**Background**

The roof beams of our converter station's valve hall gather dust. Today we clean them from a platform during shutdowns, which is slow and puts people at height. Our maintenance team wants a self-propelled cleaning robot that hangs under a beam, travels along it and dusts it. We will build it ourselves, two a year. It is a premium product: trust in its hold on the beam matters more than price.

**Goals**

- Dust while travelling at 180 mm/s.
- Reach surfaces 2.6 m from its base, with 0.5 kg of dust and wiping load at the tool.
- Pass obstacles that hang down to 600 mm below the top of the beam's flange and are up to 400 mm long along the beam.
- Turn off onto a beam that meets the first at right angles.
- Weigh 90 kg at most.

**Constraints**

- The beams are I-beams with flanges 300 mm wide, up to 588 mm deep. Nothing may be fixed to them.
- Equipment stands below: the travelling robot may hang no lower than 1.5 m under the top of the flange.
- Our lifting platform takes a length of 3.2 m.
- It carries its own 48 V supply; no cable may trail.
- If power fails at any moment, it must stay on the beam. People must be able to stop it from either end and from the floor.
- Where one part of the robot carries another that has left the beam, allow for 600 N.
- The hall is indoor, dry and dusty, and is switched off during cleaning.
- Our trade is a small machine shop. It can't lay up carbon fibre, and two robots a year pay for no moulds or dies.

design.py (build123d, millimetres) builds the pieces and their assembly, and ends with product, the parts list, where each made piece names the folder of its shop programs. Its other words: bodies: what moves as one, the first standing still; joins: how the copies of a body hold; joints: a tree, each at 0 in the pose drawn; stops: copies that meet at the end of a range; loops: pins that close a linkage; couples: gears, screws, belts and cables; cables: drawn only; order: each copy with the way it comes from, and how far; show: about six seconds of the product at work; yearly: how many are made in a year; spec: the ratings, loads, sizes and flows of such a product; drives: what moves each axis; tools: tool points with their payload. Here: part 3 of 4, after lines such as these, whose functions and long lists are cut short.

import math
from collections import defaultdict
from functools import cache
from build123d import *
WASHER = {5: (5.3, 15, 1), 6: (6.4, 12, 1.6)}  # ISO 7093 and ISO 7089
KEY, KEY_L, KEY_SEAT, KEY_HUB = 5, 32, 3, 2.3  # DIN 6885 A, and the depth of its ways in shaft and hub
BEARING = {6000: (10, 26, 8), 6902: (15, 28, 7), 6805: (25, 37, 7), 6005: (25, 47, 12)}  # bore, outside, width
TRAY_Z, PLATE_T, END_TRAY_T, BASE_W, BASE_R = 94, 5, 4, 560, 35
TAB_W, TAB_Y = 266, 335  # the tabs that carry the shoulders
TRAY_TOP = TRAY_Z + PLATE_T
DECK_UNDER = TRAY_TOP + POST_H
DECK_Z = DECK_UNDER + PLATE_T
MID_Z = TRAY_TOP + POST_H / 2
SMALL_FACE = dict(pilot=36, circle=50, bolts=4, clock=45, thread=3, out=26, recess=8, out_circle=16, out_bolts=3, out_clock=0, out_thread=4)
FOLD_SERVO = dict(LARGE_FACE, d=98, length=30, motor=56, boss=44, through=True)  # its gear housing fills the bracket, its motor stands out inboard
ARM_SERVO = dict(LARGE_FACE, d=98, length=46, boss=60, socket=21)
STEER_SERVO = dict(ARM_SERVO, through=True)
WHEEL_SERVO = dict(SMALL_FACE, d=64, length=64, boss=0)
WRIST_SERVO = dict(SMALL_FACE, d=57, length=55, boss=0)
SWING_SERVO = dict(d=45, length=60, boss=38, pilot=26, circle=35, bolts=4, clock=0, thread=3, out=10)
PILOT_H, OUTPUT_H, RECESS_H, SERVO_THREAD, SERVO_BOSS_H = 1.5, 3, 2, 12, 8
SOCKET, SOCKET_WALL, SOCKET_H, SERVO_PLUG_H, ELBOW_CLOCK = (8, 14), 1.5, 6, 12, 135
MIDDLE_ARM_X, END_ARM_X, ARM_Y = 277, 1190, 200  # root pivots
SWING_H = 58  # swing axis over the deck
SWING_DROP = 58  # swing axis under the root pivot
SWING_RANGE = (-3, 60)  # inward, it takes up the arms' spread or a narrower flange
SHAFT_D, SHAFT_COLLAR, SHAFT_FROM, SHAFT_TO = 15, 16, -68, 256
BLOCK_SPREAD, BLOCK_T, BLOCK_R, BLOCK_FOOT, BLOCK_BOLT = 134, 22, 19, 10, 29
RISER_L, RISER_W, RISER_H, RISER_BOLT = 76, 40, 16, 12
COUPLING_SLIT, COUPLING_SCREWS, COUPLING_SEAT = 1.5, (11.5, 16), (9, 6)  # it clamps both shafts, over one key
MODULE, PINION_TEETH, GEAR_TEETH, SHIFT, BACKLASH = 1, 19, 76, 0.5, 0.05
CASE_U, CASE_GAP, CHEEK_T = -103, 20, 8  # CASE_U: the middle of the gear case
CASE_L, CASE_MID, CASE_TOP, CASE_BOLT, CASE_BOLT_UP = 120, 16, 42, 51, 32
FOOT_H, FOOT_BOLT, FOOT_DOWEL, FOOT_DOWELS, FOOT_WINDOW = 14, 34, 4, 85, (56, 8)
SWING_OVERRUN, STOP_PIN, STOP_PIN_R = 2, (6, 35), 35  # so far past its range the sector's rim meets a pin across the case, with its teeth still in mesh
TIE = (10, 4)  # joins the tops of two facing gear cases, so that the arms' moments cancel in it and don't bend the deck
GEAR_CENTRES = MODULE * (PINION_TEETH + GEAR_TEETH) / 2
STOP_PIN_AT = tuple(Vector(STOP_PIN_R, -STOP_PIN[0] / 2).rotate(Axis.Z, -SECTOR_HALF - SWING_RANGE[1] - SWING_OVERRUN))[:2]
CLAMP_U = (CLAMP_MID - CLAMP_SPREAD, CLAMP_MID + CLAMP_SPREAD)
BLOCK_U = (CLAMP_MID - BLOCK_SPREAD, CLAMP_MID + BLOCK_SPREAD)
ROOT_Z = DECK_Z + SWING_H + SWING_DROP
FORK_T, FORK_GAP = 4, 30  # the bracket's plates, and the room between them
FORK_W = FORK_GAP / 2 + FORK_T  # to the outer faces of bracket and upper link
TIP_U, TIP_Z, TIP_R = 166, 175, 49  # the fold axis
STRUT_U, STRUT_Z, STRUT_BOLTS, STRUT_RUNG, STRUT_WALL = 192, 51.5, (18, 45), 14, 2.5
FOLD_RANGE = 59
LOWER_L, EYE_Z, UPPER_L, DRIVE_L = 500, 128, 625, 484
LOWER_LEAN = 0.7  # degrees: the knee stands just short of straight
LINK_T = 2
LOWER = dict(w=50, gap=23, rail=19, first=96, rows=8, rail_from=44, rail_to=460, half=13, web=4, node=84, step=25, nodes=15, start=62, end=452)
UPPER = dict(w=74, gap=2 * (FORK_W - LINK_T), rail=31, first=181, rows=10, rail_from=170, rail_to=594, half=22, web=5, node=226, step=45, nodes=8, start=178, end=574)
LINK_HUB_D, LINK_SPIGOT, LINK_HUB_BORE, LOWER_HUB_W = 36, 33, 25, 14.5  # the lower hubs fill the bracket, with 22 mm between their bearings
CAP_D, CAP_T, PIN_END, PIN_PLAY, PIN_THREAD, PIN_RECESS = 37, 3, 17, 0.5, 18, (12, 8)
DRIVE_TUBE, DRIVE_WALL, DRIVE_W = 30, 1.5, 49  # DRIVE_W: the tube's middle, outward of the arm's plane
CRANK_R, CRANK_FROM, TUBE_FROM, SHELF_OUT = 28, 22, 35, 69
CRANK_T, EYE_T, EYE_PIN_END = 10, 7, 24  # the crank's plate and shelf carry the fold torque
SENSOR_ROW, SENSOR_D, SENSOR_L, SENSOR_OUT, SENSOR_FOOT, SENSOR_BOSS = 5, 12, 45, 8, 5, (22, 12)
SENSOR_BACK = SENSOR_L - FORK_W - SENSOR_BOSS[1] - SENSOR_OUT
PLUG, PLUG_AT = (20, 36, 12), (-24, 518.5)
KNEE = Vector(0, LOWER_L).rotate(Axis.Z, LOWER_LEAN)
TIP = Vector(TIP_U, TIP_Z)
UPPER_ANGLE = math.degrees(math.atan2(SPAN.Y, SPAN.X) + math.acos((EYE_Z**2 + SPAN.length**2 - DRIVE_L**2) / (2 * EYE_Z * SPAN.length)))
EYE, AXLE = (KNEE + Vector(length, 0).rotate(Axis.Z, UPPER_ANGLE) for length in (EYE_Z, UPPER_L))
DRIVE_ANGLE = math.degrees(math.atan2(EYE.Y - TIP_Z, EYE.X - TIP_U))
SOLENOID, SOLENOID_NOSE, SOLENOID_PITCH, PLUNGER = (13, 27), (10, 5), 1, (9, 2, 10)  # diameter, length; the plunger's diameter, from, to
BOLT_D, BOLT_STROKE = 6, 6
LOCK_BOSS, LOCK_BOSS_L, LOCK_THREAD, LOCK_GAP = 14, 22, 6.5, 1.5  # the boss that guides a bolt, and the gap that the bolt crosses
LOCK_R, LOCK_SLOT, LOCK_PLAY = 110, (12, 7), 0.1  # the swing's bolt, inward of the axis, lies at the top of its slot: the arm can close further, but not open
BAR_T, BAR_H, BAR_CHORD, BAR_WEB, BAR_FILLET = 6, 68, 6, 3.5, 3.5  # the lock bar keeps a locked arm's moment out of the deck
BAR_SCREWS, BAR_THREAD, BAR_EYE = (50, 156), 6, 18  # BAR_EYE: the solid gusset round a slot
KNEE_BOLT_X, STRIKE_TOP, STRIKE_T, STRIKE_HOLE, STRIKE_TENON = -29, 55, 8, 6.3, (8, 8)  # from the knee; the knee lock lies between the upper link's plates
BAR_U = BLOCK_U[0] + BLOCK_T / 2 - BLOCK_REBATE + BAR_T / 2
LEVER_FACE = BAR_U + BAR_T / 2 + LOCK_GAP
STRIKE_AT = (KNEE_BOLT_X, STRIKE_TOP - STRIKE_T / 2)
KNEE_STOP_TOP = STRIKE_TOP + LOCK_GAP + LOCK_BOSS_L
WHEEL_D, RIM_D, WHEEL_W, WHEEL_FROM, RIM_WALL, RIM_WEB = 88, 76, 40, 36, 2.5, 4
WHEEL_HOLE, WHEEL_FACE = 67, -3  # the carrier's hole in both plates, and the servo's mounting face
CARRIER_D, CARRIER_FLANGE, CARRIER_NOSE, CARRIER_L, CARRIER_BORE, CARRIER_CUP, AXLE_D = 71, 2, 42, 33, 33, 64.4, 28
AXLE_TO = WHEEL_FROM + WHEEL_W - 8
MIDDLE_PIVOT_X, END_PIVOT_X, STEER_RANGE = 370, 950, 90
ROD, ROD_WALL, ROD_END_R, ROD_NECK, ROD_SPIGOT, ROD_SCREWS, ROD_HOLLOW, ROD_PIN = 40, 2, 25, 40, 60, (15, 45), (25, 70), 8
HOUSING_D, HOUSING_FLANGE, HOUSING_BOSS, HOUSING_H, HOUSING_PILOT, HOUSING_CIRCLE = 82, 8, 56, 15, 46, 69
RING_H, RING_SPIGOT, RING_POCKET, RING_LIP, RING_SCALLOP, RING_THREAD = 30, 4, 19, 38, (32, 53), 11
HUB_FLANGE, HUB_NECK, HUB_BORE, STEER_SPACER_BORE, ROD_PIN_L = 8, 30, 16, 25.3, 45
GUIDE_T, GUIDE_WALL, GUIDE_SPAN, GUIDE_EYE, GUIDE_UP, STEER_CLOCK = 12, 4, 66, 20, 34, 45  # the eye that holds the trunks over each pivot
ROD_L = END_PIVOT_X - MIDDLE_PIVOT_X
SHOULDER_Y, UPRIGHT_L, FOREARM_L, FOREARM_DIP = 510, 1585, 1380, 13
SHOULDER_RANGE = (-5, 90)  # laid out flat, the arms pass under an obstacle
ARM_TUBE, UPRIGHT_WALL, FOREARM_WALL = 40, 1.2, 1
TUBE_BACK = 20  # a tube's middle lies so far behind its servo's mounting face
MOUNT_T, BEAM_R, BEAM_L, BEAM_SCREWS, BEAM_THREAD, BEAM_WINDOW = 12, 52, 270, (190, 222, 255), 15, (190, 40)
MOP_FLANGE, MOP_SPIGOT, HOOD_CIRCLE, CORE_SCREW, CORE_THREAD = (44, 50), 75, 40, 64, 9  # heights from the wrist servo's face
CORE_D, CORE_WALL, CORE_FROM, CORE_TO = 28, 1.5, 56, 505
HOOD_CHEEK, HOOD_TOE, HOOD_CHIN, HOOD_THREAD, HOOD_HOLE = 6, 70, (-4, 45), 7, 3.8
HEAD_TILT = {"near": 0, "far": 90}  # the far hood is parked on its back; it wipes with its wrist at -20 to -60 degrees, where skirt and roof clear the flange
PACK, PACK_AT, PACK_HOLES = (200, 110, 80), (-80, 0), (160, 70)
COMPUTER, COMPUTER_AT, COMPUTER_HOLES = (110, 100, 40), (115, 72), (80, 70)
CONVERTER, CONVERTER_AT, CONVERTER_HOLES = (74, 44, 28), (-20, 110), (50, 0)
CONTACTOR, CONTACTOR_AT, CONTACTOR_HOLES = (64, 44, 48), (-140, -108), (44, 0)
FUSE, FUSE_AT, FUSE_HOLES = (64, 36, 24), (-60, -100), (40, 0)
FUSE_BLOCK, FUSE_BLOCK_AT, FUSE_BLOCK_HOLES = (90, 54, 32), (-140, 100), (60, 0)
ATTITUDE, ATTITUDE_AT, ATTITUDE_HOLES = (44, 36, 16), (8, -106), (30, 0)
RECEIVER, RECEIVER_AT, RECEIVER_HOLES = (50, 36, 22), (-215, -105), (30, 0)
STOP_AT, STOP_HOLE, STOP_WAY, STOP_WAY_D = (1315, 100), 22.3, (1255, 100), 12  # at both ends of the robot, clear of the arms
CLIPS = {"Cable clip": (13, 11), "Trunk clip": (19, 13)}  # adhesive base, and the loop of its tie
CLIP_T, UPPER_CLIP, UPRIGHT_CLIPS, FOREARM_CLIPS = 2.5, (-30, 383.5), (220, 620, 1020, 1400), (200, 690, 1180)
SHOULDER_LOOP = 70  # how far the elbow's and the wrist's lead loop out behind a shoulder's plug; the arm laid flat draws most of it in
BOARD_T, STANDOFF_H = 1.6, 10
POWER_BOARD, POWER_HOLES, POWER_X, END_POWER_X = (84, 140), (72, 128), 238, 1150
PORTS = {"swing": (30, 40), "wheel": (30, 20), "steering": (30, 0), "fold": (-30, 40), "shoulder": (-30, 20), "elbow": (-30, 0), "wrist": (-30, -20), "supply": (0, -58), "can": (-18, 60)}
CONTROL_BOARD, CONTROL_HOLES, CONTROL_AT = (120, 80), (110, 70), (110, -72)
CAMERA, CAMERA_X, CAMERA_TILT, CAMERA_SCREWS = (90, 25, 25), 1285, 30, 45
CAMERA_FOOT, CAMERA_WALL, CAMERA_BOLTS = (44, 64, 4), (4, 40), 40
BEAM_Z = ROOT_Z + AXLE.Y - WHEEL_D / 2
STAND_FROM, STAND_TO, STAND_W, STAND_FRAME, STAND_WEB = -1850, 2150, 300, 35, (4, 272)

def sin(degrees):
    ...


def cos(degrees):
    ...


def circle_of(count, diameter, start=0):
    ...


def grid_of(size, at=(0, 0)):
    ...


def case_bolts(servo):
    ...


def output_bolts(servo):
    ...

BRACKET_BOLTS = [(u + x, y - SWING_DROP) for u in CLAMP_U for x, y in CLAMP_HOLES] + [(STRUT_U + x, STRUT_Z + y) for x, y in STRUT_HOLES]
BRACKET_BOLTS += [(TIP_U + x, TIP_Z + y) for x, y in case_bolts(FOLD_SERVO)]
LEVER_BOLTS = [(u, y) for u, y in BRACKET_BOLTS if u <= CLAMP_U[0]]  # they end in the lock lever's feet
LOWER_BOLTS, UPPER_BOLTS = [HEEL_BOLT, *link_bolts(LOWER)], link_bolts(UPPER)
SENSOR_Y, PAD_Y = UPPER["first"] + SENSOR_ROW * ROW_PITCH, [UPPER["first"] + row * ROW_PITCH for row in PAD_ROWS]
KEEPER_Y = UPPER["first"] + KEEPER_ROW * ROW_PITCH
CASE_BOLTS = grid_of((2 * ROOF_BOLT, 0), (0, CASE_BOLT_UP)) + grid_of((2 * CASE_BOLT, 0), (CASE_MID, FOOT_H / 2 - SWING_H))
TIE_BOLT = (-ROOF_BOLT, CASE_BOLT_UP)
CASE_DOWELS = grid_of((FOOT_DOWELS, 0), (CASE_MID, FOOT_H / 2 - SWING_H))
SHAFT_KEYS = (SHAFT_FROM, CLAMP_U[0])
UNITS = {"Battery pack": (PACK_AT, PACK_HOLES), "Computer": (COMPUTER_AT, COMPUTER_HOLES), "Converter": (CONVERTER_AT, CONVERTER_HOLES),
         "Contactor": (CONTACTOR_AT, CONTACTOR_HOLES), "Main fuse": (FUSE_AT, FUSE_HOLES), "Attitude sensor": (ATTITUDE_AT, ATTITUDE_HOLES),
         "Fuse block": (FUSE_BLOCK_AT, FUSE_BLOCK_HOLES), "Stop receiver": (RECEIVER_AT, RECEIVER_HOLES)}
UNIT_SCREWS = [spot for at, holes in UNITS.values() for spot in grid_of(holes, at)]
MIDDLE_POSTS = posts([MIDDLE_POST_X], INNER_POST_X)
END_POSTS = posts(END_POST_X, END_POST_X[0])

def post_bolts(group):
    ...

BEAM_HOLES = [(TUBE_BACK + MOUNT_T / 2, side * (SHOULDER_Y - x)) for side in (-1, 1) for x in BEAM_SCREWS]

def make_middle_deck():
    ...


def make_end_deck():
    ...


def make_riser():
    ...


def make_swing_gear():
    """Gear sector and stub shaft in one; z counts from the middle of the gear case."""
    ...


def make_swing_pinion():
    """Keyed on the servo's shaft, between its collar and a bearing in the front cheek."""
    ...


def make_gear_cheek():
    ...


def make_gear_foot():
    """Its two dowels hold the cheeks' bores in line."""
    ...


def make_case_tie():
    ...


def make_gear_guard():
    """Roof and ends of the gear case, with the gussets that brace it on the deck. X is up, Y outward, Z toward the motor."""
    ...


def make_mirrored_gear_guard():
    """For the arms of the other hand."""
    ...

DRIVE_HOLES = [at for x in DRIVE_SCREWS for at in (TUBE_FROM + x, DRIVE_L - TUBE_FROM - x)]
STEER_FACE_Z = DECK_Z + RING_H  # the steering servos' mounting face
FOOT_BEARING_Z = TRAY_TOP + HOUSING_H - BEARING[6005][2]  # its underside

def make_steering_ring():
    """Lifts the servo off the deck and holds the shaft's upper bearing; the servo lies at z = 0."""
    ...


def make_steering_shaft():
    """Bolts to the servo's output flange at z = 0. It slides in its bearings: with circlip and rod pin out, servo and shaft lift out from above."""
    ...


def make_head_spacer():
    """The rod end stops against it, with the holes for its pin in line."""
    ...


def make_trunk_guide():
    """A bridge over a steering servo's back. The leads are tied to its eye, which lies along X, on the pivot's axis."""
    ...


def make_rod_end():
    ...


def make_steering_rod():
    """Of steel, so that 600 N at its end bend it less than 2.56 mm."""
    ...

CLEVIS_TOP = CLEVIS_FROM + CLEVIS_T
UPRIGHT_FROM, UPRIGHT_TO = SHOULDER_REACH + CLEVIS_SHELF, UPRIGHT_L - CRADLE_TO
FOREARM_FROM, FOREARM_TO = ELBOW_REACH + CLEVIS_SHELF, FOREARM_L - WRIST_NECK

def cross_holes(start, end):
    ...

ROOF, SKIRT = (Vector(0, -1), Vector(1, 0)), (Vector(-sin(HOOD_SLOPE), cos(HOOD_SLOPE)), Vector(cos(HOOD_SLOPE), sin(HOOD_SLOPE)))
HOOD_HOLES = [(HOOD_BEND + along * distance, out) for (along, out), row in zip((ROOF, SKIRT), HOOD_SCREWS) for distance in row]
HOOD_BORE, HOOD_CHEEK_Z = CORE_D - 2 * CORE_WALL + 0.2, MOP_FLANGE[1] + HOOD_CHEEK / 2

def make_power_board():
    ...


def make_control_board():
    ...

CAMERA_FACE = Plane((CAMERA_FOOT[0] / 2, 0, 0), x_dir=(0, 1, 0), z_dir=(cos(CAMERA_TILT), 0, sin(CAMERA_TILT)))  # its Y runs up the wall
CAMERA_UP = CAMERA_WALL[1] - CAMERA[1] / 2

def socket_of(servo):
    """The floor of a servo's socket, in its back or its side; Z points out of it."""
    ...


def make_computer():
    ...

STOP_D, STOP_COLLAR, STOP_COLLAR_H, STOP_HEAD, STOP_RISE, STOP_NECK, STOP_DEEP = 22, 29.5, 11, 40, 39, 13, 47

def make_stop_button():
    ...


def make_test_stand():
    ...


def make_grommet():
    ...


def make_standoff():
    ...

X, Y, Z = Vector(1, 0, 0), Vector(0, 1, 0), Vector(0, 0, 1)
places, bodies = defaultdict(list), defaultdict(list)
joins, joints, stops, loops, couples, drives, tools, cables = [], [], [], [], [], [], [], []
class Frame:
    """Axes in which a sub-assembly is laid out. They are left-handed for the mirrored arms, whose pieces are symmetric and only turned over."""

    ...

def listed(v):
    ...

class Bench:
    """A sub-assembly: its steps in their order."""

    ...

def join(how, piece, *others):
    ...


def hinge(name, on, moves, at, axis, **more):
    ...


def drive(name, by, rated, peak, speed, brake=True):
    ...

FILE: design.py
def lock(bench, name, body, seat, *approach):
    """Screws a solenoid into its seat, with the bolt shot."""
    by, back = [bench.copy("Lock solenoid case", seat, body), bench.copy("Lock solenoid bolt", seat, name)], seat.z_axis.direction
    bench.steps.append({"put": by, "path": [listed(move) for move in (back * (LOCK_BOSS_L + 2 * BOLT_STROKE), *approach)]})
    joints.append({"name": name, "type": "slide", "on": body, "moves": name, "at": listed(seat.position), "axis": listed(back), "range": [0, BOLT_STROKE]})
    stops.extend({"joint": name, "at": end, "between": by} for end in (0, BOLT_STROKE))
    drive(name, by, 1, 2, 100, brake=False)


def level(spots, z):
    return [(x, y, z) for x, y in spots]


class Arm:
    """One clasp arm. Its frames have X along u, Y up and Z outward."""

    def __init__(self, number, x, side, module):
        self.number, self.module, self.side = number, module, side
        self.root = Frame((x, side * ARM_Y, ROOT_Z), X * -math.copysign(1, x), Z, Y * side)
        self.lower = self.root.turned(LOWER_LEAN)
        self.upper = self.root.sub(KNEE).turned(UPPER_ANGLE - 90)
        self.crank = self.root.sub(TIP).turned(DRIVE_ANGLE)
        self.eye = self.root.sub(EYE).turned(DRIVE_ANGLE + 180)
        self.wheel = self.upper.sub((0, UPPER_L, -FORK_W), z=-Z)
        self.case = self.root.sub((CASE_U, -SWING_DROP, 0), x=Z, z=X)  # X outward, Y up, Z along the shaft

    def name(self, word):
        return f"{word} {self.number}"


def gear_case(arm):
    f, pinion_body, half = arm.case, arm.name("pinion"), CASE_GAP / 2 + CHEEK_T
    motor = Bench(arm.name("swing servo"), f, arm.module)
    face = f.at((GEAR_CENTRES, 0, -half))
    by = motor.servo("Swing servo", face, face, pinion_body)
    [pinion] = motor.put("Swing pinion", f.at((GEAR_CENTRES, 0, 0)), body=pinion_body)
    foot = Bench(arm.name("gear foot"), f, arm.module)
    join("press", *foot.put("Gear foot", f.flat((CASE_MID, FOOT_H / 2 - SWING_H, 0))), *foot.dowels("Dowel 4x35", level(CASE_DOWELS, 0), Z))
    bench = Bench(arm.name("gear case"), f, arm.module)
    [back] = bench.put("Gear cheek", f.flat((0, 0, CHEEK_T / 2 - half)))
    rings = [bench.bearing(6902, (0, 0, -CASE_GAP / 2), Z, back, arm.name("bracket"), "glue")]
    bench.take(motor, -Z, 60)
    bench.screws("Button screw M3x16", [(GEAR_CENTRES + x, y, -CASE_GAP / 2) for x, y in case_bolts(SWING_SERVO)])
    [gear] = bench.put("Swing gear", f.at(), body=arm.name("bracket"))
    bench.take(foot, Z, 80)
    seat = f.at((CASE_MID, 0, 0), -Z, Y)
    bench.put("Gear guard" if seat.y_axis.direction.dot(f.way(X)) > 0 else "Mirrored gear guard", seat, Y, 130)
    [front] = bench.put("Gear cheek", f.flat((0, 0, half - CHEEK_T / 2)))
    rings.append(bench.bearing(6902, (0, 0, CASE_GAP / 2 + BEARING[6902][2]), Z, front, arm.name("bracket"), "glue"))
    join("glue", by[1], bench.bearing(6000, (GEAR_CENTRES, 0, half), Z, front, pinion_body, "glue"))
    bolts = [spot for spot in CASE_BOLTS if spot != TIE_BOLT]
    bench.screws("Button screw M4x45", level(bolts, half))
    bench.screws("Lock nut M4", level(bolts, -half), -Z)
    join("glue", *bench.put("Swing stop pin", f.at((*STOP_PIN_AT, -STOP_PIN[1] / 2))), back, front)
    join("press", gear, *rings)
    hinge(arm.name("swing"), arm.module, arm.name("bracket"), f.point((0, 0, 0)), Z.cross(f.way(X)), range=list(SWING_RANGE), after={arm.name("swing lock"): BOLT_STROKE})
    hinge(arm.name("pinion"), arm.module, pinion_body, f.point((GEAR_CENTRES, 0, 0)), Z.cross(f.way(X)))
    couples.append({"follows": arm.name("pinion"), "drive": arm.name("swing"), "ratio": -GEAR_TEETH / PINION_TEETH, "between": [pinion, gear]})
    drive(arm.name("swing"), by, 27, 43, 45)  # 7 and 11 N m at the servo, through 4:1; its brake holds the open arm, the swing lock the closed one
    return bench, gear


def pivot(bench, f, body):
    """Pin, cap and screw of a root or knee pivot."""
    bench.put("Pivot pin", f.at(), -Z, 50, body)
    bench.put("Pivot cap", f.at(), Z, 30, body)
    bench.put("Sunk screw M6x20", f.at((0, 0, FORK_W + CAP_T)), Z, 30, body)


def fill_hub(bench, hub, y, outer, sleeve, body):
    """The second bearing is pressed by a flat plate on both its rings, until it meets the sleeve."""
    bench.bearing(6902, (0, y, -outer), -Z, hub, body)
    bench.put(sleeve, bench.frame.at((0, y, 0)), Z, 45, body)
    bench.bearing(6902, (0, y, outer), Z, hub, body)


def lower_link(arm):
    f, outer = arm.lower, LOWER["gap"] / 2 + LINK_T
    bench = Bench(arm.name("lower link"), f, arm.name("lower link"))
    plates = bench.put("Lower plate", f.flat((0, 0, LINK_T / 2 - outer)))
    hubs = bench.put("Lower hub", [f.at((0, y, 0)) for y in (0, LOWER_L)])
    bench.put("Lower rail", [f.at((side * LOWER["rail"], 0, 0), Y) for side in (-1, 1)])
    [arm.strike] = bench.put("Knee strike", arm.upper.flat(STRIKE_AT))
    plates += bench.put("Lower plate", f.flat((0, 0, outer - LINK_T / 2)))
    bench.screws("Button screw M3x30", level(LOWER_BOLTS, outer))
    bench.screws("Nut M3", level(LOWER_BOLTS, -outer), -Z)
    for hub, y, body in zip(hubs, (0, LOWER_L), ("bracket", "upper link")):
        join("glue", hub, *plates)
        fill_hub(bench, hub, y, LOWER_HUB_W, "Lower sleeve", arm.name(body))
    join("glue", arm.strike, *plates)
    return bench


def upper_link(arm):
    f, plate_w, wheel = arm.upper, FORK_W - LINK_T / 2, arm.name("wheel")
    bench = Bench(arm.name("upper link"), f, arm.name("upper link"))
    plates = bench.put("Upper plate", f.flat((0, 0, -plate_w)))
    [hub] = bench.put("Eye hub", f.at((0, EYE_Z, 0)))
    bench.put("Upper rail", [f.at((side * UPPER["rail"], 0, 0), Y) for side in (-1, 1)])
    block = Bench(arm.name("knee stop"), f, bench.body)
    [stop] = block.put("Knee stop", f.flat())
    lock(block, arm.name("knee lock"), bench.body, f.at((KNEE_BOLT_X, KNEE_STOP_TOP, 0), Y))
    bench.take(block, Z, 80)
    stops.append({"joint": arm.name("knee"), "at": 0, "between": [stop, arm.strike]})
    plates += bench.put("Upper plate", f.flat((0, 0, plate_w)))
    plain, long = ([spot for spot in UPPER_BOLTS if (spot[1] in (SENSOR_Y, KEEPER_Y, *PAD_Y)) == wanted] for wanted in (False, True))
    bench.screws("Cap screw M3x45", level(plain, FORK_W))
    bench.screws("Lock nut M3", level(plain, -FORK_W), -Z)
    bench.put("Sensor bracket", f.at((0, SENSOR_Y, -FORK_W), -Z), -Z)
    bench.put("Flange pad", f.at((0, 0, -FORK_W), -Z, Y), -Z)
    bench.put("Flange keeper", f.at((0, 0, -FORK_W), -Z, Y), -Z)
    bench.screws("Cap screw M3x50", level(long, FORK_W))
    bench.screws("Lock nut M3", level(long, -FORK_W - SENSOR_FOOT), -Z)
    bench.put("Distance sensor", f.at((0, SENSOR_Y, SENSOR_BACK), -Z), -Z)
    bench.put("Sensor nut", f.at((0, SENSOR_Y, -FORK_W - SENSOR_BOSS[1]), -Z), -Z, 15)
    fill_hub(bench, hub, EYE_Z, FORK_W, "Eye sleeve", arm.name("drive link"))
    bench.put("Eye pin", f.at((0, EYE_Z, 0)), -Z, body=arm.name("drive link"))
    [plug] = bench.put("Arm plug", f.at((*PLUG_AT, FORK_W)))
    join("glue", plug, plates[1])
    bench.clips("Cable clip", plates[1], f, [(*UPPER_CLIP, FORK_W)], Z, Y)
    w = arm.wheel
    [carrier] = bench.put("Wheel carrier", w.at(), -Z)
    for piece in (hub, stop, carrier):
        join("glue", piece, *plates)
    face = w.at((0, 0, WHEEL_FACE), x=-Y)
    by = bench.servo("Wheel servo", face, face, wheel)
    bench.put("Button screw M3x12", [w.at((x, y, CARRIER_FLANGE)) for x, y in case_bolts(WHEEL_SERVO)], -Z, 50)
    shaft = Bench(arm.name("wheel axle"), f, bench.body)
    [axle] = shaft.put("Wheel axle", w.at(x=-Y), body=wheel)
    join("press", axle, shaft.bearing(6805, (0, UPPER_L, BEARING[6805][2] - FORK_W - CARRIER_L), Z, carrier, wheel, "glue"))
    bench.take(shaft, -Z, 60)
    [rim] = bench.put("Wheel rim", w.at(x=-Y), -Z, body=wheel)
    bench.put("Cap screw M4x80", [w.turned(-90).at((x, y, AXLE_TO + RIM_WEB)) for x, y in output_bolts(SMALL_FACE)], -Z, 90, wheel)
    [tyre] = bench.put("Tyre", w.at(), -Z, body=wheel)
    join("glue", rim, tyre)
    hinge(wheel, bench.body, wheel, w.point((0, 0, WHEEL_FROM)), Y)
    drive(wheel, by, 4, 12, 360)
    return bench


def drive_link(arm):
    f = arm.crank
    bench = Bench(arm.name("drive link"), f, arm.name("drive link"))
    [link] = bench.put("Drive tube", f.at((0, 0, DRIVE_W), X, Z))
    ends = bench.put("Drive crank", f.at(), -X, 50) + bench.put("Drive eye", arm.eye.at(), X, 50)
    bench.screws("Button screw M4x6", [(at, 0, DRIVE_W - DRIVE_TUBE / 2) for at in DRIVE_HOLES], -Z)
    join("glue", link, *ends)
    return bench


def clasp_arm(arm):
    f, plate_w, link = arm.root, FORK_W - FORK_T / 2, arm.name("drive link")
    on_shaft = lambda u: (u, -SWING_DROP, 0)
    axle = Bench(arm.name("swing shaft"), f, arm.name("bracket"))
    keys = [f.at((u, -SWING_DROP, SHAFT_D / 2 - KEY_SEAT)) for u in SHAFT_KEYS]
    [shaft] = axle.put("Swing shaft", f.at(on_shaft(0), X, Z))
    axle.put("Parallel key", keys[1], Z, 15)
    axle.put("Swing clamp", f.at(on_shaft(CLAMP_U[0])), -X, 150)
    axle.put("Swing saddle", f.at(on_shaft(CLAMP_U[1])), X, 150)

    bench = Bench(arm.name("clasp arm"), f, arm.name("bracket"))
    [inner_plate] = bench.put("Bracket plate", f.flat((0, 0, -plate_w)))
    bench.take(axle)
    bench.put("Bracket strut", f.flat((STRUT_U, STRUT_Z, 0)))
    by = bench.servo("Fold servo", f.at((TIP_U, TIP_Z, FORK_GAP / 2)), arm.crank.at((0, 0, FORK_GAP / 2)), link, travel=120)
    bench.put("Bracket plate", f.flat((0, 0, plate_w)))
    bolts = [spot for spot in BRACKET_BOLTS if spot not in LEVER_BOLTS]
    bench.screws("Button screw M4x45", level(bolts, FORK_W))
    bench.screws("Lock nut M4", level(bolts, -FORK_W), -Z)
    bench.put("Lock lever", f.at(on_shaft(0), X, -Z), -Z, 30)
    bench.screws("Button screw M4x45", level(LEVER_BOLTS, FORK_W))
    bench.clips("Cable clip", inner_plate, f, [(STRUT_U, STRUT_Z, -FORK_W)], -Z, Y)
    width = BEARING[6902][2]
    for u, side in zip(BLOCK_U, (-1, 1)):
        bench.put("Swing spacer", f.at(on_shaft(u - side * width / 2), X * -side), X * side, 90)
        block = Bench(f"bearing block {arm.number}{'ab'[side > 0]}", f, arm.module)
        [housing] = block.put("Bearing block", f.at(on_shaft(u), X * -side, Y))
        join("press", shaft, block.bearing(6902, on_shaft(u - side * width / 2), X * -side, housing, bench.body))
        bench.take(block, X * side, 60)
    bench.put("Parallel key", keys[0], Z, 15)
    [arm.coupling] = bench.put("Coupling", f.flat(on_shaft(SHAFT_FROM), Z, Y), -X, 40)
    join("clamp", arm.coupling, shaft)

    bench.take(lower_link(arm), Y, 120)
    pivot(bench, f, bench.body)
    bench.take(upper_link(arm), f.back(arm.upper.way(Y)), 110)
    pivot(bench, arm.upper, arm.name("upper link"))
    bench.take(drive_link(arm), Z, 60)
    bench.put("Sunk screw M5x20", [arm.crank.at(p) for p in level(output_bolts(FOLD_SERVO), CRANK_FROM + CRANK_T)], Z, 60, link)
    bench.put("Sunk screw M6x20", arm.eye.at((0, 0, CRANK_FROM + EYE_T)), Z, 60, link)

    axis = Z.cross(-f.way(X))
    # At 0 the crank is next to dead centre, and the knee lock holds the arm both ways. A wheel pulls only with its knee locked, or folded 6 degrees or more, where the crank holds it and the keeper still clears a flange up to 28 mm thick
    hinge(arm.name("fold"), bench.body, link, arm.crank.origin, axis, range=[0, FOLD_RANGE], after={arm.name("knee lock"): BOLT_STROKE})
    hinge(arm.name("eye"), link, arm.name("upper link"), arm.eye.origin, axis)
    hinge(arm.name("knee"), arm.name("upper link"), arm.name("lower link"), arm.upper.origin, axis)
    loops.append({"between": [arm.name("lower link"), bench.body], "at": listed(f.origin), "axis": listed(axis)})
    drive(arm.name("fold"), by, 170, 280, 50)  # lifting a module clear: up to 300 N at the wheel, on a lever of 0.56 m
    return bench


def deck_screws(bench, spots, body=None):
    bench.put("Large washer M5", [WORLD.at(p, -Z) for p in level(spots, DECK_UNDER)], -Z, 25, body)
    bench.put("Cap screw M5x16", [WORLD.at(p, -Z) for p in level(spots, DECK_UNDER - WASHER[5][2])], -Z, 25, body)


def hang_arm(robot, arm):
    """The arm is screwed down first. Its gear case slides into the coupling, is clamped there, and is screwed to the deck where it then stands."""
    f = arm.root
    robot.take(clasp_arm(arm), path=[Z * 3, f.way(Z) * 300])
    feet = [f.at((u, BLOCK_FOOT + RISER_H - SWING_H - SWING_DROP, side * BLOCK_BOLT), Y) for u in BLOCK_U for side in (-1, 1)]
    robot.put("Cap screw M5x20", feet, Z, 200, arm.module)
    lock(robot, arm.name("swing lock"), arm.name("bracket"), f.at((LEVER_FACE + LOCK_BOSS_L, -SWING_DROP, -LOCK_R), X), Z * 400)
    case, gear = gear_case(arm)
    robot.take(case, path=[f.way(X) * -20, f.way(Z) * 150])
    seats = [f.at((SHAFT_FROM + side * COUPLING_SCREWS[1] / 2, COUPLING_SEAT[1] - SWING_DROP, -COUPLING_SCREWS[0]), Y) for side in (-1, 1)]
    robot.put("Cap screw M5x16", seats, Z, 30, arm.name("bracket"))
    join("clamp", arm.coupling, gear)
    deck_screws(robot, [tuple(arm.case.point((CASE_MID + side * FOOT_BOLT, 0, 0)))[:2] for side in (-1, 1)], arm.module)


def tie_cases(robot, pair):
    """On the middle module the tie lies behind the cases, clear of the steering servo; at the ends before them, clear of the stop button."""
    f, module, half = pair[0].case, pair[0].module, CASE_GAP / 2 + CHEEK_T
    side = -1 if module == "middle module" else 1
    robot.put("Case tie", f.flat((-ARM_Y, CASE_BOLT_UP, side * (half + TIE[1] / 2))), Z, 60, module)
    robot.put("Cap screw M4x50", [arm.case.at((*TIE_BOLT, half + TIE[1] * (side > 0))) for arm in pair], f.way(Z), 55, module)
    robot.put("Lock nut M4", [arm.case.at((*TIE_BOLT, -half - TIE[1] * (side < 0)), -Z) for arm in pair], f.way(-Z), 15, module)


def mount_board(bench, piece, place, holes):
    f, top = Frame(place.position, place.x_axis.direction, place.y_axis.direction), STANDOFF_H + BOARD_T
    spots = grid_of(holes)
    bench.put("Standoff", [f.at(p) for p in level(spots, 0)])
    bench.put("Button screw M3x10", [f.at(p, -Z) for p in level(spots, -PLATE_T)], -Z, 20)
    bench.put(piece, f.at((0, 0, STANDOFF_H)))
    bench.put("Button screw M3x6", [f.at(p) for p in level(spots, top)], Z, 20)


WORLD = Frame()
ENDS = {"left": Frame(x=-X, y=-Y), "right": WORLD}  # the end modules are alike, one turned round
SIDES = {"near": -1, "far": 1}
STATIONS = ((-END_ARM_X, "left module"), (-MIDDLE_ARM_X, "middle module"), (MIDDLE_ARM_X, "middle module"), (END_ARM_X, "right module"))
ARMS = [Arm(2 * k + (side > 0) + 1, x, side, module) for k, (x, module) in enumerate(STATIONS) for side in SIDES.values()]


NEAR = {"left": 1, "right": -1}  # the near side, in each end's frame


def steering_case(end, x):
    """Z down from the mounting face; X points to the socket, which lies toward its power board and away from the trunks."""
    way = Vector(cos(STEER_CLOCK) * (-1 if x == MIDDLE_PIVOT_X else 1), -NEAR[end] * sin(STEER_CLOCK))
    return ENDS[end].sub((x, 0, STEER_FACE_Z), way, way.cross(Z), -Z)


def steering_servo(bench, end, x, name):
    f, rod = ENDS[end].sub((x, 0, STEER_FACE_Z), y=-Y, z=-Z), f"{end} rod"
    [ring] = bench.put("Steering ring", f.at())
    bench.put("Button screw M4x12", [f.at(p) for p in level(case_bolts(STEER_SERVO), RING_H + PLATE_T)], -Z, 25)
    bench.bearing(6005, f.point((0, 0, RING_POCKET)), Z, ring, rod)
    servo = Bench(f"{name} servo", f, rod)
    by = servo.step([servo.copy("Steering servo case", steering_case(end, x).at(), bench.body), servo.copy("Steering servo output", f.at())], Z, 0)
    [shaft] = servo.put("Steering shaft", f.at((0, 0, OUTPUT_H)))
    servo.screws("Cap screw M5x16", level(output_bolts(STEER_SERVO), OUTPUT_H + HUB_FLANGE))
    bench.take(servo)
    back = -STEER_SERVO["length"]
    bench.put("Trunk guide", f.at((0, 0, back), -Z))
    plain, long = ([spot for spot in case_bolts(STEER_SERVO) if (abs(spot[0]) < 1) == wanted] for wanted in (False, True))
    bench.put("Cap screw M4x55", [f.at(p, -Z) for p in level(plain, back)], Z, 70)
    bench.put("Cap screw M4x60", [f.at(p, -Z) for p in level(long, back - GUIDE_WALL)], Z, 70)
    bench.put("Head spacer", ENDS[end].at((x, 0, MID_Z + ROD / 2)), -Z, 100, rod)
    on, moves = (bench.body, rod) if x == MIDDLE_PIVOT_X else (rod, bench.body)
    # As a free module steers, the opposite cleaning arm is laid out against it. At 90 degrees that brings the centre of mass from 151 to 54 mm off the middle; the treads lie at 125
    hinge(name, on, moves, f.origin, Z, range=[-STEER_RANGE, STEER_RANGE])
    drive(name, by, 48, 120, 45)
    return shaft


def deck(module, piece, f):
    """A deck with its risers and lock bars."""
    bench, arms = Bench(f"{module} deck", WORLD, module), [arm for arm in ARMS if arm.module == module]
    [bench.plate] = bench.put(piece, f.at((0, 0, DECK_UNDER)))
    bench.put("Riser", [arm.root.at((u, -SWING_H - SWING_DROP, 0), Y, Z) for arm in arms for u in BLOCK_U])
    deck_screws(bench, [tuple(arm.root.point((u, 0, side * RISER_BOLT)))[:2] for arm in arms for u in BLOCK_U for side in (-1, 1)])
    bench.put("Lock bar", [arm.root.flat((BAR_U, -SWING_H - SWING_DROP, -ARM_Y), Z, Y) for arm in arms[::2]])
    bench.screws("Button screw M3x10", [arm.root.point((BAR_U, DECK_UNDER - ROOT_Z, y - ARM_Y)) for arm in arms for y in BAR_SCREWS], -Z)
    return bench


def middle_deck():
    bench = deck("middle module", "Middle deck", WORLD)
    shafts = {end: [steering_servo(bench, end, MIDDLE_PIVOT_X, f"steer {end} rod")] for end in ENDS}
    bench.step([bench.copy(piece, Pos(*at, DECK_Z)) for piece, (at, _) in UNITS.items()], Z, 100)
    bench.screws("Button screw M4x12", level(UNIT_SCREWS, DECK_UNDER), -Z)
    bench.clips("Trunk clip", bench.plate, WORLD, [(0, side * ARM_Y, DECK_Z) for side in SIDES.values()], Z, Y)
    for f in ENDS.values():
        mount_board(bench, "Power board", f.at((POWER_X, 0, DECK_Z)), POWER_HOLES)
    mount_board(bench, "Control board", Pos(*CONTROL_AT, DECK_Z), CONTROL_HOLES)
    return bench, shafts


def end_deck(end):
    f = ENDS[end]
    bench = deck(f"{end} module", "End deck", f)
    shaft = steering_servo(bench, end, END_PIVOT_X, f"steer {end} module")
    mount_board(bench, "Power board", f.at((END_POWER_X, 0, DECK_Z)), POWER_HOLES)
    bench.put("Stop button", f.at((*STOP_AT, DECK_Z)))
    bench.put("Stop button nut", f.at((*STOP_AT, DECK_UNDER), -Z), -Z)
    bench.put("Stop button contacts", f.at((*STOP_AT, DECK_Z)), -Z)
    join("snap", bench.plate, *bench.put("Grommet", f.at((*STOP_WAY, DECK_UNDER)), Z, 20))
    g = f.sub((CAMERA_X, 0, DECK_Z))
    face = g.sub(CAMERA_FACE.origin, CAMERA_FACE.x_dir, CAMERA_FACE.y_dir, CAMERA_FACE.z_dir)
    feet = grid_of((0, CAMERA_BOLTS), (-CAMERA_FOOT[0] / 4, 0))
    eye = Bench(f"{end} camera", face, bench.body)
    eye.put("Camera bracket", g.at())
    eye.put("Depth camera", face.at((0, CAMERA_UP, 0)))
    eye.screws("Button screw M3x8", level(grid_of((CAMERA_SCREWS, 0), (0, CAMERA_UP)), -CAMERA_WALL[0]), -Z)
    bench.take(eye)
    bench.put("Button screw M4x16", [g.at(p, -Z) for p in level(feet, -PLATE_T)], -Z, 25)
    bench.put("Lock nut M4", [g.at(p) for p in level(feet, CAMERA_FOOT[2])], Z, 12)
    return bench, shaft


def steering_rod(end):
    f = ENDS[end].sub((MIDDLE_PIVOT_X, 0, MID_Z))
    bench = Bench(f"{end} rod", f, f"{end} rod")
    [rod] = bench.put("Steering rod", f.at(z=X, x=Z))
    heads = bench.put("Rod end", f.at(), -X) + bench.put("Rod end", f.at((ROD_L, 0, 0), x=-X), X)
    bench.screws("Button screw M6x10", [(at, 0, ROD / 2) for x in ROD_SCREWS for at in (ROD_NECK + x, ROD_L - ROD_NECK - x)])
    join("glue", rod, *heads)
    return bench, heads


def tray(module, piece, f, pivots):
    bench = Bench(f"{module} tray", WORLD, module)
    bench.under = TRAY_Z if module == "middle module" else TRAY_TOP - END_TRAY_T
    bench.put(piece, f.at((0, 0, bench.under)))
    for end, x in pivots:
        g = ENDS[end].sub((x, 0, TRAY_TOP))
        [housing] = bench.put("Foot housing", g.at())
        bench.put("Button screw M5x12", [g.at(p, -Z) for p in level(circle_of(4, HOUSING_CIRCLE, 45), bench.under - TRAY_TOP)], -Z, 20)
        bench.bearing(6005, g.point((0, 0, HOUSING_H)), Z, housing, f"{end} rod")
        bench.put("Foot spacer", g.at((0, 0, HOUSING_H)), body=f"{end} rod")
    return bench


def close_module(base, module, frames, group, floor):
    """Posts and tray, and the long bolts that hold them to the deck."""
    base.put("Deck post", [f.at((*at, TRAY_TOP)) for f in frames for at, _ in group], -Z, 100, module)
    base.take(floor, -Z, 60)
    base.put("Cap screw M4x100", [f.at(p) for f in frames for p in level(post_bolts(group), DECK_Z)], Z, 120, module)
    base.put("Nut M4", [f.at(p, -Z) for f in frames for p in level(post_bolts(group), floor.under)], -Z, 25, module)


def shoulder_frame(side):
    """X up, Y toward the base, Z along the beam."""
    return Frame((TUBE_BACK, SIDES[side] * SHOULDER_Y, MID_Z), Z, Y * -SIDES[side], X)


def beam_screws(base, z, way):
    base.screws("Washer M6", level(BEAM_HOLES, z), way)
    base.screws("Button screw M6x20", level(BEAM_HOLES, z + way.Z * WASHER[6][2]), way)


def build_base():
    base = Bench("base", WORLD, "middle module")
    top, shafts = middle_deck()
    base.steps = top.steps
    for end, f in ENDS.items():
        rod, heads = steering_rod(end)
        base.take(rod, -Z, 80)
        top, shaft = end_deck(end)
        shafts[end].append(shaft)
        base.take(top, Z, 100)
        pins = base.put("Spring pin", [f.at((x, 0, MID_Z), Y) for x in (MIDDLE_PIVOT_X, END_PIVOT_X)], -Y, 60, rod.body)
        for pin, head, shaft in zip(pins, heads, shafts[end]):
            join("press", pin, head, shaft)
    base.put("Shoulder beam", [shoulder_frame(side).at(x=Y) for side in SIDES], -Z, 120)
    beam_screws(base, DECK_Z, Z)
    close_module(base, "middle module", ENDS.values(), MIDDLE_POSTS, tray("middle module", "Middle tray", WORLD, [(end, MIDDLE_PIVOT_X) for end in ENDS]))
    beam_screws(base, TRAY_Z, -Z)
    for end, f in ENDS.items():
        close_module(base, f"{end} module", [f], END_POSTS, tray(f"{end} module", "End tray", f, [(end, END_PIVOT_X)]))
        for x, shaft in zip((MIDDLE_PIVOT_X, END_PIVOT_X), shafts[end]):
            join("snap", shaft, *base.put("Circlip", f.at((x, 0, FOOT_BEARING_Z), -Z), -Z, 20, f"{end} rod"))
    return base


def cross_bolts(bench, f, spots):
    """From both sides, through a 40 mm tube into the spigot that is bonded in it."""
    for way in (Y, -Y):
        bench.put("Button screw M4x6", [f.at(Vector(p) + way * ARM_TUBE / 2, way) for p in spots], f.way(way), 15)


def cleaning_frames(side):
    shoulder, inward = shoulder_frame(side), Y * -SIDES[side]
    elbow = Frame(Vector(0, SIDES[side] * SHOULDER_Y, MID_Z + UPRIGHT_L) + inward * TUBE_BACK, -Z, X, inward)
    fore = elbow.turned(90 - FOREARM_DIP)
    wrist = fore.sub((FOREARM_L, 0, -TUBE_BACK - ARM_TUBE / 2), x=-X, y=-Y)
    head = Frame(wrist.origin, Z, X, inward).turned(-HEAD_TILT[side])
    return shoulder, elbow, fore, wrist, head


def plug_in(bench, f, servo, case, body):
    seat = socket_of(servo)
    [plug] = bench.put("Servo plug", f.at(seat.origin, seat.z_dir, seat.x_dir), f.way(seat.z_dir), 15, body)
    join("press", plug, case)


def large_joint(robot, kind, f, out, body, moved):
    """A large servo behind its seat; the clevis follows."""
    by = robot.step([robot.copy(f"{kind} case", f.at(), body), robot.copy(f"{kind} output", out.at(), moved)], f.way(-Z), 20)
    robot.put("Sunk screw M4x20", [f.at(p) for p in level(case_bolts(ARM_SERVO), MOUNT_T)], f.way(Z), 25, body)
    plug_in(robot, f, ARM_SERVO, by[0], body)
    return by

def cleaning_arm(robot, side):
    shoulder, elbow, fore, wrist, head = cleaning_frames(side)
    upright, forearm, mop = (f"{side} {word}" for word in ("upright", "forearm", "mop"))
    clevis_screws = lambda f, body: robot.put("Cap screw M5x25", [f.at(p) for p in level(output_bolts(ARM_SERVO), CLEVIS_TOP)], f.way(Z), 30, body)

    by = large_joint(robot, "Shoulder servo", shoulder.turned(90), shoulder, "middle module", upright)
    bench = Bench(upright, WORLD, upright)
    [post] = bench.put("Upright", shoulder.at((0, 0, -TUBE_BACK), X, Z))
    join("glue", post, *bench.put("Shoulder clevis", shoulder.at(), -Z, 50), *bench.put("Elbow cradle", elbow.at(), Z, 50))
    cross_bolts(bench, shoulder, [(x, 0, off - TUBE_BACK) for off, x in cross_holes(UPRIGHT_FROM, UPRIGHT_TO)])
    bench.clips("Cable clip", post, shoulder, [(x, ARM_TUBE / 2, -TUBE_BACK) for x in UPRIGHT_CLIPS], Y, X)
    robot.take(bench, path=[X * 14, Z * 10 - shoulder.way(Y) * 200])
    clevis_screws(shoulder, upright)
    hinge(f"{side} shoulder", "middle module", upright, shoulder.origin, Z.cross(shoulder.way(-Y)), range=list(SHOULDER_RANGE))
    drive(f"{side} shoulder", by, 120, 229, 30)  # the arm stretched flat, with its payload, asks 111 N m

    by = large_joint(robot, "Elbow servo", elbow.turned(ELBOW_CLOCK), fore, upright, forearm)
    bench = Bench(forearm, WORLD, forearm)
    [beam] = bench.put("Forearm", fore.at((0, 0, -TUBE_BACK), X, Z))
    [mount] = bench.put("Wrist mount", wrist.at(), fore.way(X), 50)
    join("glue", beam, mount, *bench.put("Elbow clevis", fore.at(), fore.way(-X), 50))
    cross_bolts(bench, fore, [(x, 0, off - TUBE_BACK) for off, x in cross_holes(FOREARM_FROM, FOREARM_TO)])
    bench.clips("Cable clip", beam, fore, [(x, ARM_TUBE / 2, -TUBE_BACK) for x in FOREARM_CLIPS], Y, X)
    inward = wrist.way(Z)
    wrist_by = bench.servo("Wrist servo", wrist.at(), head.at(), mop, -inward)
    bench.put("Cap screw M3x50", [wrist.at(p) for p in level(case_bolts(WRIST_SERVO), ARM_TUBE)], inward, 55)
    plug_in(bench, wrist, WRIST_SERVO, wrist_by[0], forearm)
    shaft = Bench(f"{side} mop hub", WORLD, forearm)
    [hub] = shaft.put("Mop hub", head.at(), body=mop)
    join("press", hub, shaft.bearing(6805, wrist.point((0, 0, ARM_TUBE - BEARING[6805][2])), -inward, mount, mop, "glue"))
    bench.take(shaft, inward, 60)
    bench.put("Cap screw M4x80", [head.at(p) for p in level(output_bolts(SMALL_FACE), MOP_SPIGOT)], inward, 90, mop)
    cheek = head.sub((0, 0, HOOD_CHEEK_Z))  # the far hood is mirrored, and its cheek turned over
    bench.put("Hood cheek", cheek.flat(), inward, 60, mop)
    bench.put("Button screw M3x12", [cheek.at(p) for p in level(circle_of(3, HOOD_CIRCLE), HOOD_CHEEK / 2)], inward, 40, mop)
    [core] = bench.put("Mop core", head.at(), inward, 450, mop)
    bench.put("Button screw M4x8", head.at((-CORE_D / 2, 0, CORE_SCREW), -X), head.way(-X), 20, mop)
    join("press", core, *bench.put("Mop", Frame(wrist.origin, Z, X, inward).at(), inward, 460, mop))
    bench.put(f"{side.title()} hood", head.at(), cheek.way(ROOF[1] + SKIRT[1]).normalized(), 60, mop)
    for spot, out in HOOD_HOLES:
        bench.put("Button screw M3x6", cheek.at(spot, out, Z), cheek.way(out), 15, mop)
    robot.take(bench, path=[inward * 14, fore.way(X) * 150 + Z * 200])
    clevis_screws(fore, forearm)
    hinge(f"{side} elbow", upright, forearm, elbow.origin, -Y, range=[-35, 150])
    hinge(f"{side} wrist", forearm, mop, wrist.origin, -Y, range=[-90, 90])
    drive(f"{side} elbow", by, 48, 120, 60)
    drive(f"{side} wrist", wrist_by, 9, 27, 180)
    tools.append({"on": core, "at": listed(head.point((0, 0, CORE_TO - STAND_W / 4))), "payload_kg": 0.5})


def build_robot():
    robot = Bench("robot", WORLD, "stand")
    robot.put("Test stand", Pos())
    # Sideways, a flange pad meets the flange's edge after 5 mm. Each arm then has spread 5 mm under 110 N of weight on its wheel, or 12 mm under 290 N, so that 30 or 16 mm of the far tread stay on the flange
    # What pushes pad or tyre outward goes through the swing lock into the lock bar, past keys, gears and brake
    joints.append({"name": "travel", "type": "slide", "on": "stand", "moves": "middle module", "at": [0, 0, BEAM_Z], "axis": [1, 0, 0], "range": [-150, 450], "lifts_off": True})
    robot.take(build_base(), -Y, 900)  # a lift table, not listed, holds the base until its arms are on
    for arm in ARMS:
        hang_arm(robot, arm)
    for pair in zip(ARMS[::2], ARMS[1::2]):
        tie_cases(robot, pair)
    for side in SIDES:
        cleaning_arm(robot, side)
    return robot.steps


order = build_robot()

# ---- Cables
# 48 V rail (54.6 V on a full pack): battery pack (50 A) > main fuse (40 A) > contactor > fuse block (4 x 30 A, and the negative bar) > a two-core trunk to each power board.
#   Single leads up to the fuse block are 6 mm2, trunks 4 mm2. The controller holds all drives together under 40 A; a board's plug and copper bear all its peaks at once, 54 A.
# 12 V rail: the main fuse holder's 3 A way, ahead of the contactor > converter (5 A) > computer (2 A), control board (1 A) and, from that, attitude sensor and stop receiver.
# Stop circuit: control board's 12 V > left stop button > right stop button > radio stop receiver > contactor coil (0.3 A) > control board's switch.
#   Each button has a two-core lead. Without 48 V every drive stops, its spring brake closes, and the locks' bolts stay shot.
# Each servo holds its own driver, encoder and brake output, and takes 48 V and CAN by a four-core lead of its own from a fused 9 A plug of its power board (peak currents):
#   4 A fuse, 0.5 mm2: swing (3 A); wrist (4 A); wheel (3 A) with its distance sensor, by way of drive tube and arm plug;
#   7.5 A fuse, 1 mm2: fold (6 A); shoulder (8 A); elbow and steering (9 A, for a second at most).
#   A lock's solenoid (0.35 A) has a two-core lead to a servo's switched output: the swing lock to the fold servo on its bracket, the knee lock by the arm plug to the wheel servo.
#   The four boards are alike; the end modules' shoulder, elbow and wrist ports stay spare, without their fuses.
# CAN: the control board runs one bus to each power board, at 500 kbit/s with stubs under 4 m and 14 m in all, and a fifth to computer and attitude sensor.
# The depth cameras take 5 V and data from the computer by USB. Trunk, CAN, stop and camera leads hang free from eye to eye over the steering pivots, so that steering doesn't pull them.

SHEATH, RED, PALE = "black rubber", "#a3262a plastic", "#d8d5cf plastic"
CONTROL_PORTS = {"supply": (-49, 20), "coil": (-49, -20), "receiver": (-51, 0), "computer": (-26, 33), "attitude": (-26, -33), "left stop": (-6, 32), "right stop": (-6, -32),
                 "left end": (52, 24), "left middle": (52, 8), "right middle": (52, -8), "right end": (52, -24)}
BOARD_TOP = DECK_Z + STANDOFF_H + BOARD_T
PLUG_TOP = BOARD_TOP + 10
IN_CLIP, IN_TRUNK_CLIP = (CLIP_T + loop / 2 for _, loop in CLIPS.values())  # a loop's middle over the face that its clip sticks on


def lead(d, finish, *runs):
    """Each run is (body, frame, points); a point may carry its direction, else the lead flows on through its neighbours."""
    stops = [(body, f.point(p[0]), f.way(p[1])) if len(p) == 2 else (body, f.point(p), None) for body, f, *points in runs for p in points]
    flow = lambda k: (stops[k][1] - stops[k - 1][1]).normalized() + (stops[k + 1][1] - stops[k][1]).normalized()
    cables.append({"d": d, "finish": finish, "through": [[body, listed(at), listed((flow(k) if way is None else way).normalized())] for k, (body, at, way) in enumerate(stops)]})


def port(module, end, name, side=1):
    """Where a lead leaves a power board, in the frame of that end."""
    x, y = PORTS[name]
    return ((POWER_X if module == "middle module" else END_POWER_X) + x, side * y, PLUG_TOP)


def control(name):
    return (CONTROL_AT[0] + CONTROL_PORTS[name][0], CONTROL_AT[1] + CONTROL_PORTS[name][1], PLUG_TOP)


def on(size, at, side, off=0):
    """Where a lead leaves a cased unit."""
    return (at[0] + side * (size[0] / 2 - 12), at[1] + off, DECK_Z + size[2] + 1)


def inlet(servo, out=0):
    """A lead's end in a servo's socket, or so far out of it, in the servo's frame."""
    seat = socket_of(servo)
    return tuple(seat.origin + seat.z_dir * out), -seat.z_dir


def arm_leads(arm):
    end = "left" if arm.root.origin.X < 0 else "right"
    f, side = ENDS[end], arm.side * (1 if end == "right" else -1)
    bracket, link, upper = (arm.name(word) for word in ("bracket", "drive link", "upper link"))
    motor = arm.case.sub((GEAR_CENTRES, 0, -CASE_GAP / 2 - CHEEK_T))
    x, y, z = port(arm.module, end, "swing", side)
    lead(4, RED, (arm.module, f, ((x, y, z), Z), (x + 8, y + side * 8, z + 55)), (arm.module, arm.root, (-30, -20, -140), (-110, -5, -70), (-190, -30, -35)),
         (arm.module, motor, (-35, 5, -112), inlet(SWING_SERVO)))

    def up_bracket(name, off):
        x, y, z = port(arm.module, end, name, side)
        return [(arm.module, f, ((x, y, z), Z), (x - PORTS[name][0] - 45, side * (85 - 2 * off), z + 90 + 2 * off)), (arm.module, arm.root, ((115, -45 + 2 * off, -60), (1, -0.1, 0.3))),
                (bracket, arm.root, (184 - off, -10, -48), *[((STRUT_U - off, STRUT_Z + along, -FORK_W - IN_CLIP), Y) for along in (-5, 5)])]

    lead(5, SHEATH, *up_bracket("fold", -2.6), (bracket, arm.root, (192, 100, -60), (178, 140, -112)), (bracket, arm.root.sub((TIP_U, TIP_Z, FORK_GAP / 2)), inlet(FOLD_SERVO)))
    lead(5, SHEATH, *up_bracket("wheel", 2.6), (bracket, arm.root, ((165, 92, -45), -X), (120, 55, -35), ((112, 20, 0), (0.2, -0.15, 1)), ((150, 55, 50), (0.6, 1, 0))),
         (link, arm.crank, ((0, 0, DRIVE_W), X), ((DRIVE_L / 2, 0, DRIVE_W), X), ((DRIVE_L - 5, 0, DRIVE_W), X)),
         (upper, arm.upper, ((0, EYE_Z + 130, FORK_W + 14), (-0.2, 1, -0.1)), ((*UPPER_CLIP, FORK_W + IN_CLIP), Y), ((PLUG_AT[0], PLUG_AT[1] - PLUG[1] / 2, FORK_W + 6), Y)))
    lead(4, RED, (upper, arm.upper, ((PLUG_AT[0] + 4, PLUG_AT[1] + PLUG[1] / 2, FORK_W + 6), Y)), (upper, arm.wheel.sub((0, 0, WHEEL_FACE)).turned(-90), inlet(WHEEL_SERVO)))
    lead(4, RED, (upper, arm.upper, ((PLUG_AT[0] + 6, PLUG_AT[1] - PLUG[1] / 2, FORK_W + 6), -Y), ((-3, SENSOR_Y + 28, FORK_W + 16), -Y), ((0, SENSOR_Y, SENSOR_BACK), -Z)))
    lead(2.5, SHEATH, (bracket, arm.root, ((LEVER_FACE + LOCK_BOSS_L + SOLENOID[1], -SWING_DROP, -LOCK_R), X), (55, -55, -80), (85, -40, -36), (175, -18, -29),
                       *[((STRUT_U, STRUT_Z + along, 4 - FORK_W - IN_CLIP), Y) for along in (-12, 12)], (200, 100, -54), (186, 140, -112)),
         (bracket, arm.root.sub((TIP_U, TIP_Z + 4, FORK_GAP / 2)), inlet(FOLD_SERVO)))
    lead(2.5, SHEATH, (upper, arm.upper, ((KNEE_BOLT_X, KNEE_STOP_TOP + SOLENOID[1], 0), Y), (-17, UPPER["rail_from"], 2), (-10, UPPER["start"] + 27, FORK_W), (-20, EYE_Z + 130, FORK_W + IN_CLIP),
                       ((UPPER_CLIP[0] - 4, UPPER_CLIP[1], FORK_W + IN_CLIP), Y), ((PLUG_AT[0] - 6, PLUG_AT[1] - PLUG[1] / 2, FORK_W + 6), Y)))


def module_leads(end):
    f, module, rod, near = ENDS[end], f"{end} module", f"{end} rod", NEAR[end]
    eye = STEER_FACE_Z + STEER_SERVO["length"] + GUIDE_UP
    for body, pivot_x in (("middle module", MIDDLE_PIVOT_X), (module, END_PIVOT_X)):
        x, y, z = port(body, end, "steering")
        lead(5, SHEATH, (body, f, ((x, y, z), Z), ((x + pivot_x) / 2, -near * 25, eye + 25)), (body, steering_case(end, pivot_x), inlet(STEER_SERVO)))

    def beside_rod(d, finish, start, rise, across, up, *last):
        """From the middle deck through both eyes, with a loop on the near side; across and up are its place in the bundle."""
        y, z, out = near * across, eye + up, near * (55 + 2 * across)
        loop = [(MIDDLE_PIVOT_X + 85, out / 2, z - 40), (MIDDLE_PIVOT_X + 135, out, 130 + up), ((MIDDLE_PIVOT_X + ROD_L / 2, out, 50 + 2 * up), X), (END_PIVOT_X - 135, out, 130 + up), (END_PIVOT_X - 85, out / 2, z - 40)]
        first = f.back(Vector(start))
        lead(d, finish, ("middle module", f, (first, Z), ((first.X + POWER_X) / 2, first.Y / 2, rise), ((MIDDLE_PIVOT_X - 25, y, z), X), ((MIDDLE_PIVOT_X + 25, y, z), X)), (rod, f, *loop),
             (module, f, ((END_PIVOT_X - 25, y, z), X), ((END_PIVOT_X + 25, y, z), X), *last))

    x, y, z = port(module, end, "supply")
    beside_rod(9, SHEATH, on(FUSE_BLOCK, FUSE_BLOCK_AT, 1, near * 15), eye + 45, 0, -4, (x - 60, y / 2, eye - 5), ((x, y, z), -Z))
    x, y, z = port(module, end, "can")
    beside_rod(3, PALE, control(f"{end} end"), eye + 20, -5, 3, (x - 50, y / 2, eye - 5), ((x, y, z), -Z))
    hole, under = Vector(*STOP_WAY, DECK_Z), DECK_Z - STOP_DEEP
    beside_rod(4, SHEATH, control(f"{end} stop"), eye + 30, 5, 3, (END_POWER_X, 45, eye + 15), (hole + Z * 40, -Z), (hole - Z * 35, -Z),
               ((STOP_AT[0] + hole.X) / 2, hole.Y, under - 25), ((STOP_AT[0] - 5, hole.Y, under), Z))
    camera = ((CAMERA_X + 14, near * CAMERA[0] / 2, DECK_Z + 30), Y * -near)
    beside_rod(4, PALE, on(COMPUTER, COMPUTER_AT, -near, 18), eye + 60, 0, 5.5, (END_POWER_X, near * 20, eye), (CAMERA_X - 35, near * 62, DECK_Z + BAR_H), (CAMERA_X - 2, near * 68, DECK_Z + 34), camera)


def cleaning_leads(side):
    shoulder, elbow, fore, wrist, _ = cleaning_frames(side)
    end, upright, forearm = "left" if side == "near" else "right", f"{side} upright", f"{side} forearm"
    (_, _, rear), _ = inlet(ARM_SERVO, SERVO_PLUG_H)
    wall, flank = ARM_TUBE / 2 + IN_CLIP, -TUBE_BACK - ARM_TUBE / 2

    def over_deck(name, across, up):
        x, y, z = port("middle module", end, name)
        return "middle module", ENDS[end], ((x, y, z), Z), (x - 60, y + 30, z + 100), (30 + 2 * across, 115, z + 65 + 2 * up), *[((across, at, DECK_Z + IN_TRUNK_CLIP + up), Y) for at in (ARM_Y - 8, TAB_Y - 15)]

    def up_upright(off):
        """With slack behind the shoulder's axis."""
        return [("middle module", shoulder, (40, 105, rear + off), (22, 80, rear - SHOULDER_LOOP + off), (40, 20, rear - SHOULDER_LOOP + off)),
                (upright, shoulder, (95, ARM_TUBE / 2 + 12, flank - 14 + off), *[((x, wall, off - TUBE_BACK), X) for x in UPRIGHT_CLIPS]),
                (upright, elbow, (135, -wall - off, 2), (100, -wall - off, flank - 4), (55, -14 - off, rear))]

    lead(5, SHEATH, over_deck("shoulder", 0, 3), ("middle module", shoulder, (20, 90, rear - 12), (2, 45, rear - 24)), ("middle module", shoulder.turned(90), inlet(ARM_SERVO, SERVO_PLUG_H)))
    lead(5, SHEATH, over_deck("elbow", -3, -2), *up_upright(-2.6), (upright, elbow, (8, 2, rear - 24)), (upright, elbow.turned(ELBOW_CLOCK), inlet(ARM_SERVO, SERVO_PLUG_H)))
    lead(4, RED, over_deck("wrist", 3, -2), *up_upright(2.6), (upright, elbow, (0, -12, rear - 12)),
         (forearm, fore, (45, 45, rear), (115, ARM_TUBE / 2 + 16, flank - 8), *[((x, wall, -TUBE_BACK), X) for x in FOREARM_CLIPS]),
         (forearm, wrist, (120, -wall, -8), inlet(WRIST_SERVO, SERVO_PLUG_H)))


def deck_lead(d, finish, start, end, rise):
    """An arch between two sockets on the middle deck."""
    a, b = Vector(start), Vector(end)
    lead(d, finish, ("middle module", WORLD, (a, Z), ((a.X + b.X) / 2, (a.Y + b.Y) / 2, rise), (b, -Z)))


def supply_leads():
    power = lambda end, name: ENDS[end].point(port("middle module", end, name))
    high = DECK_Z + PACK[2]
    deck_lead(7, RED, on(PACK, PACK_AT, 1), on(FUSE, FUSE_AT, 1), high + 45)
    deck_lead(7, RED, on(FUSE, FUSE_AT, -1, -5), on(CONTACTOR, CONTACTOR_AT, 1), high - 5)
    deck_lead(7, RED, on(CONTACTOR, CONTACTOR_AT, -1, 3), on(FUSE_BLOCK, FUSE_BLOCK_AT, -1, 10), high + 75)
    deck_lead(7, SHEATH, on(PACK, PACK_AT, -1, 3), on(FUSE_BLOCK, FUSE_BLOCK_AT, -1, -10), high + 35)
    for end in ENDS:
        deck_lead(9, SHEATH, on(FUSE_BLOCK, FUSE_BLOCK_AT, 1, NEAR[end] * 5), power(end, "supply"), high + 20 if end == "left" else high + 60)
        deck_lead(3, PALE, control(f"{end} middle"), power(end, "can"), high + 90 if end == "left" else high - 10)
    deck_lead(4, RED, on(FUSE, FUSE_AT, -1, 6), on(CONVERTER, CONVERTER_AT, -1, -3), high + 85)
    deck_lead(4, SHEATH, on(FUSE_BLOCK, FUSE_BLOCK_AT, -1), on(CONVERTER, CONVERTER_AT, -1, 3), high + 10)
    deck_lead(3, SHEATH, on(CONTACTOR, CONTACTOR_AT, -1, -4), control("coil"), high + 20)
    deck_lead(4, SHEATH, on(CONVERTER, CONVERTER_AT, 1, 3), on(COMPUTER, COMPUTER_AT, -1, 25), high - 5)
    deck_lead(4, SHEATH, on(CONVERTER, CONVERTER_AT, 1, -3), control("supply"), high + 25)
    deck_lead(3, PALE, on(COMPUTER, COMPUTER_AT, -1), control("computer"), high)
    deck_lead(3, PALE, on(ATTITUDE, ATTITUDE_AT, -1), control("attitude"), high - 25)
    deck_lead(4, RED, on(RECEIVER, RECEIVER_AT, 1), control("receiver"), high + 40)


for each in ARMS:
    arm_leads(each)
for each in ENDS:
    module_leads(each)
for each in SIDES:
    cleaning_leads(each)
supply_leads()


def copies(name, piece):
    return [place * piece for place in places[name]]


if __name__ == "__main__":
    assembly = Compound(children=[
        *copies("Test stand", make_test_stand()),  # Test stand
        *copies("Middle deck", make_middle_deck()),  # Middle deck
        *copies("Riser", make_riser()),  # Riser
        *copies("Swing pinion", make_swing_pinion()),  # Swing pinion
        *copies("Gear cheek", make_gear_cheek()),  # Gear cheek
        *copies("Swing gear", make_swing_gear()),  # Swing gear
        *copies("Gear foot", make_gear_foot()),  # Gear foot
        *copies("Gear guard", make_gear_guard()),  # Gear guard
        *copies("Mirrored gear guard", make_mirrored_gear_guard()),  # Mirrored gear guard
        *copies("Case tie", make_case_tie()),  # Case tie
        *copies("Steering ring", make_steering_ring()),  # Steering ring
        *copies("Steering shaft", make_steering_shaft()),  # Steering shaft
        *copies("Head spacer", make_head_spacer()),  # Head spacer
        *copies("Trunk guide", make_trunk_guide()),  # Trunk guide
        *copies("Computer", make_computer()),  # Computer
        *copies("Stop button", make_stop_button()),  # Stop button
        *copies("Grommet", make_grommet()),  # Grommet
        *copies("Standoff", make_standoff()),  # Standoff
        *copies("Power board", make_power_board()),  # Power board
        *copies("Control board", make_control_board()),  # Control board
        *copies("Steering rod", make_steering_rod()),  # Steering rod
        *copies("Rod end", make_rod_end()),  # Rod end
        *copies("End deck", make_end_deck()),  # End deck
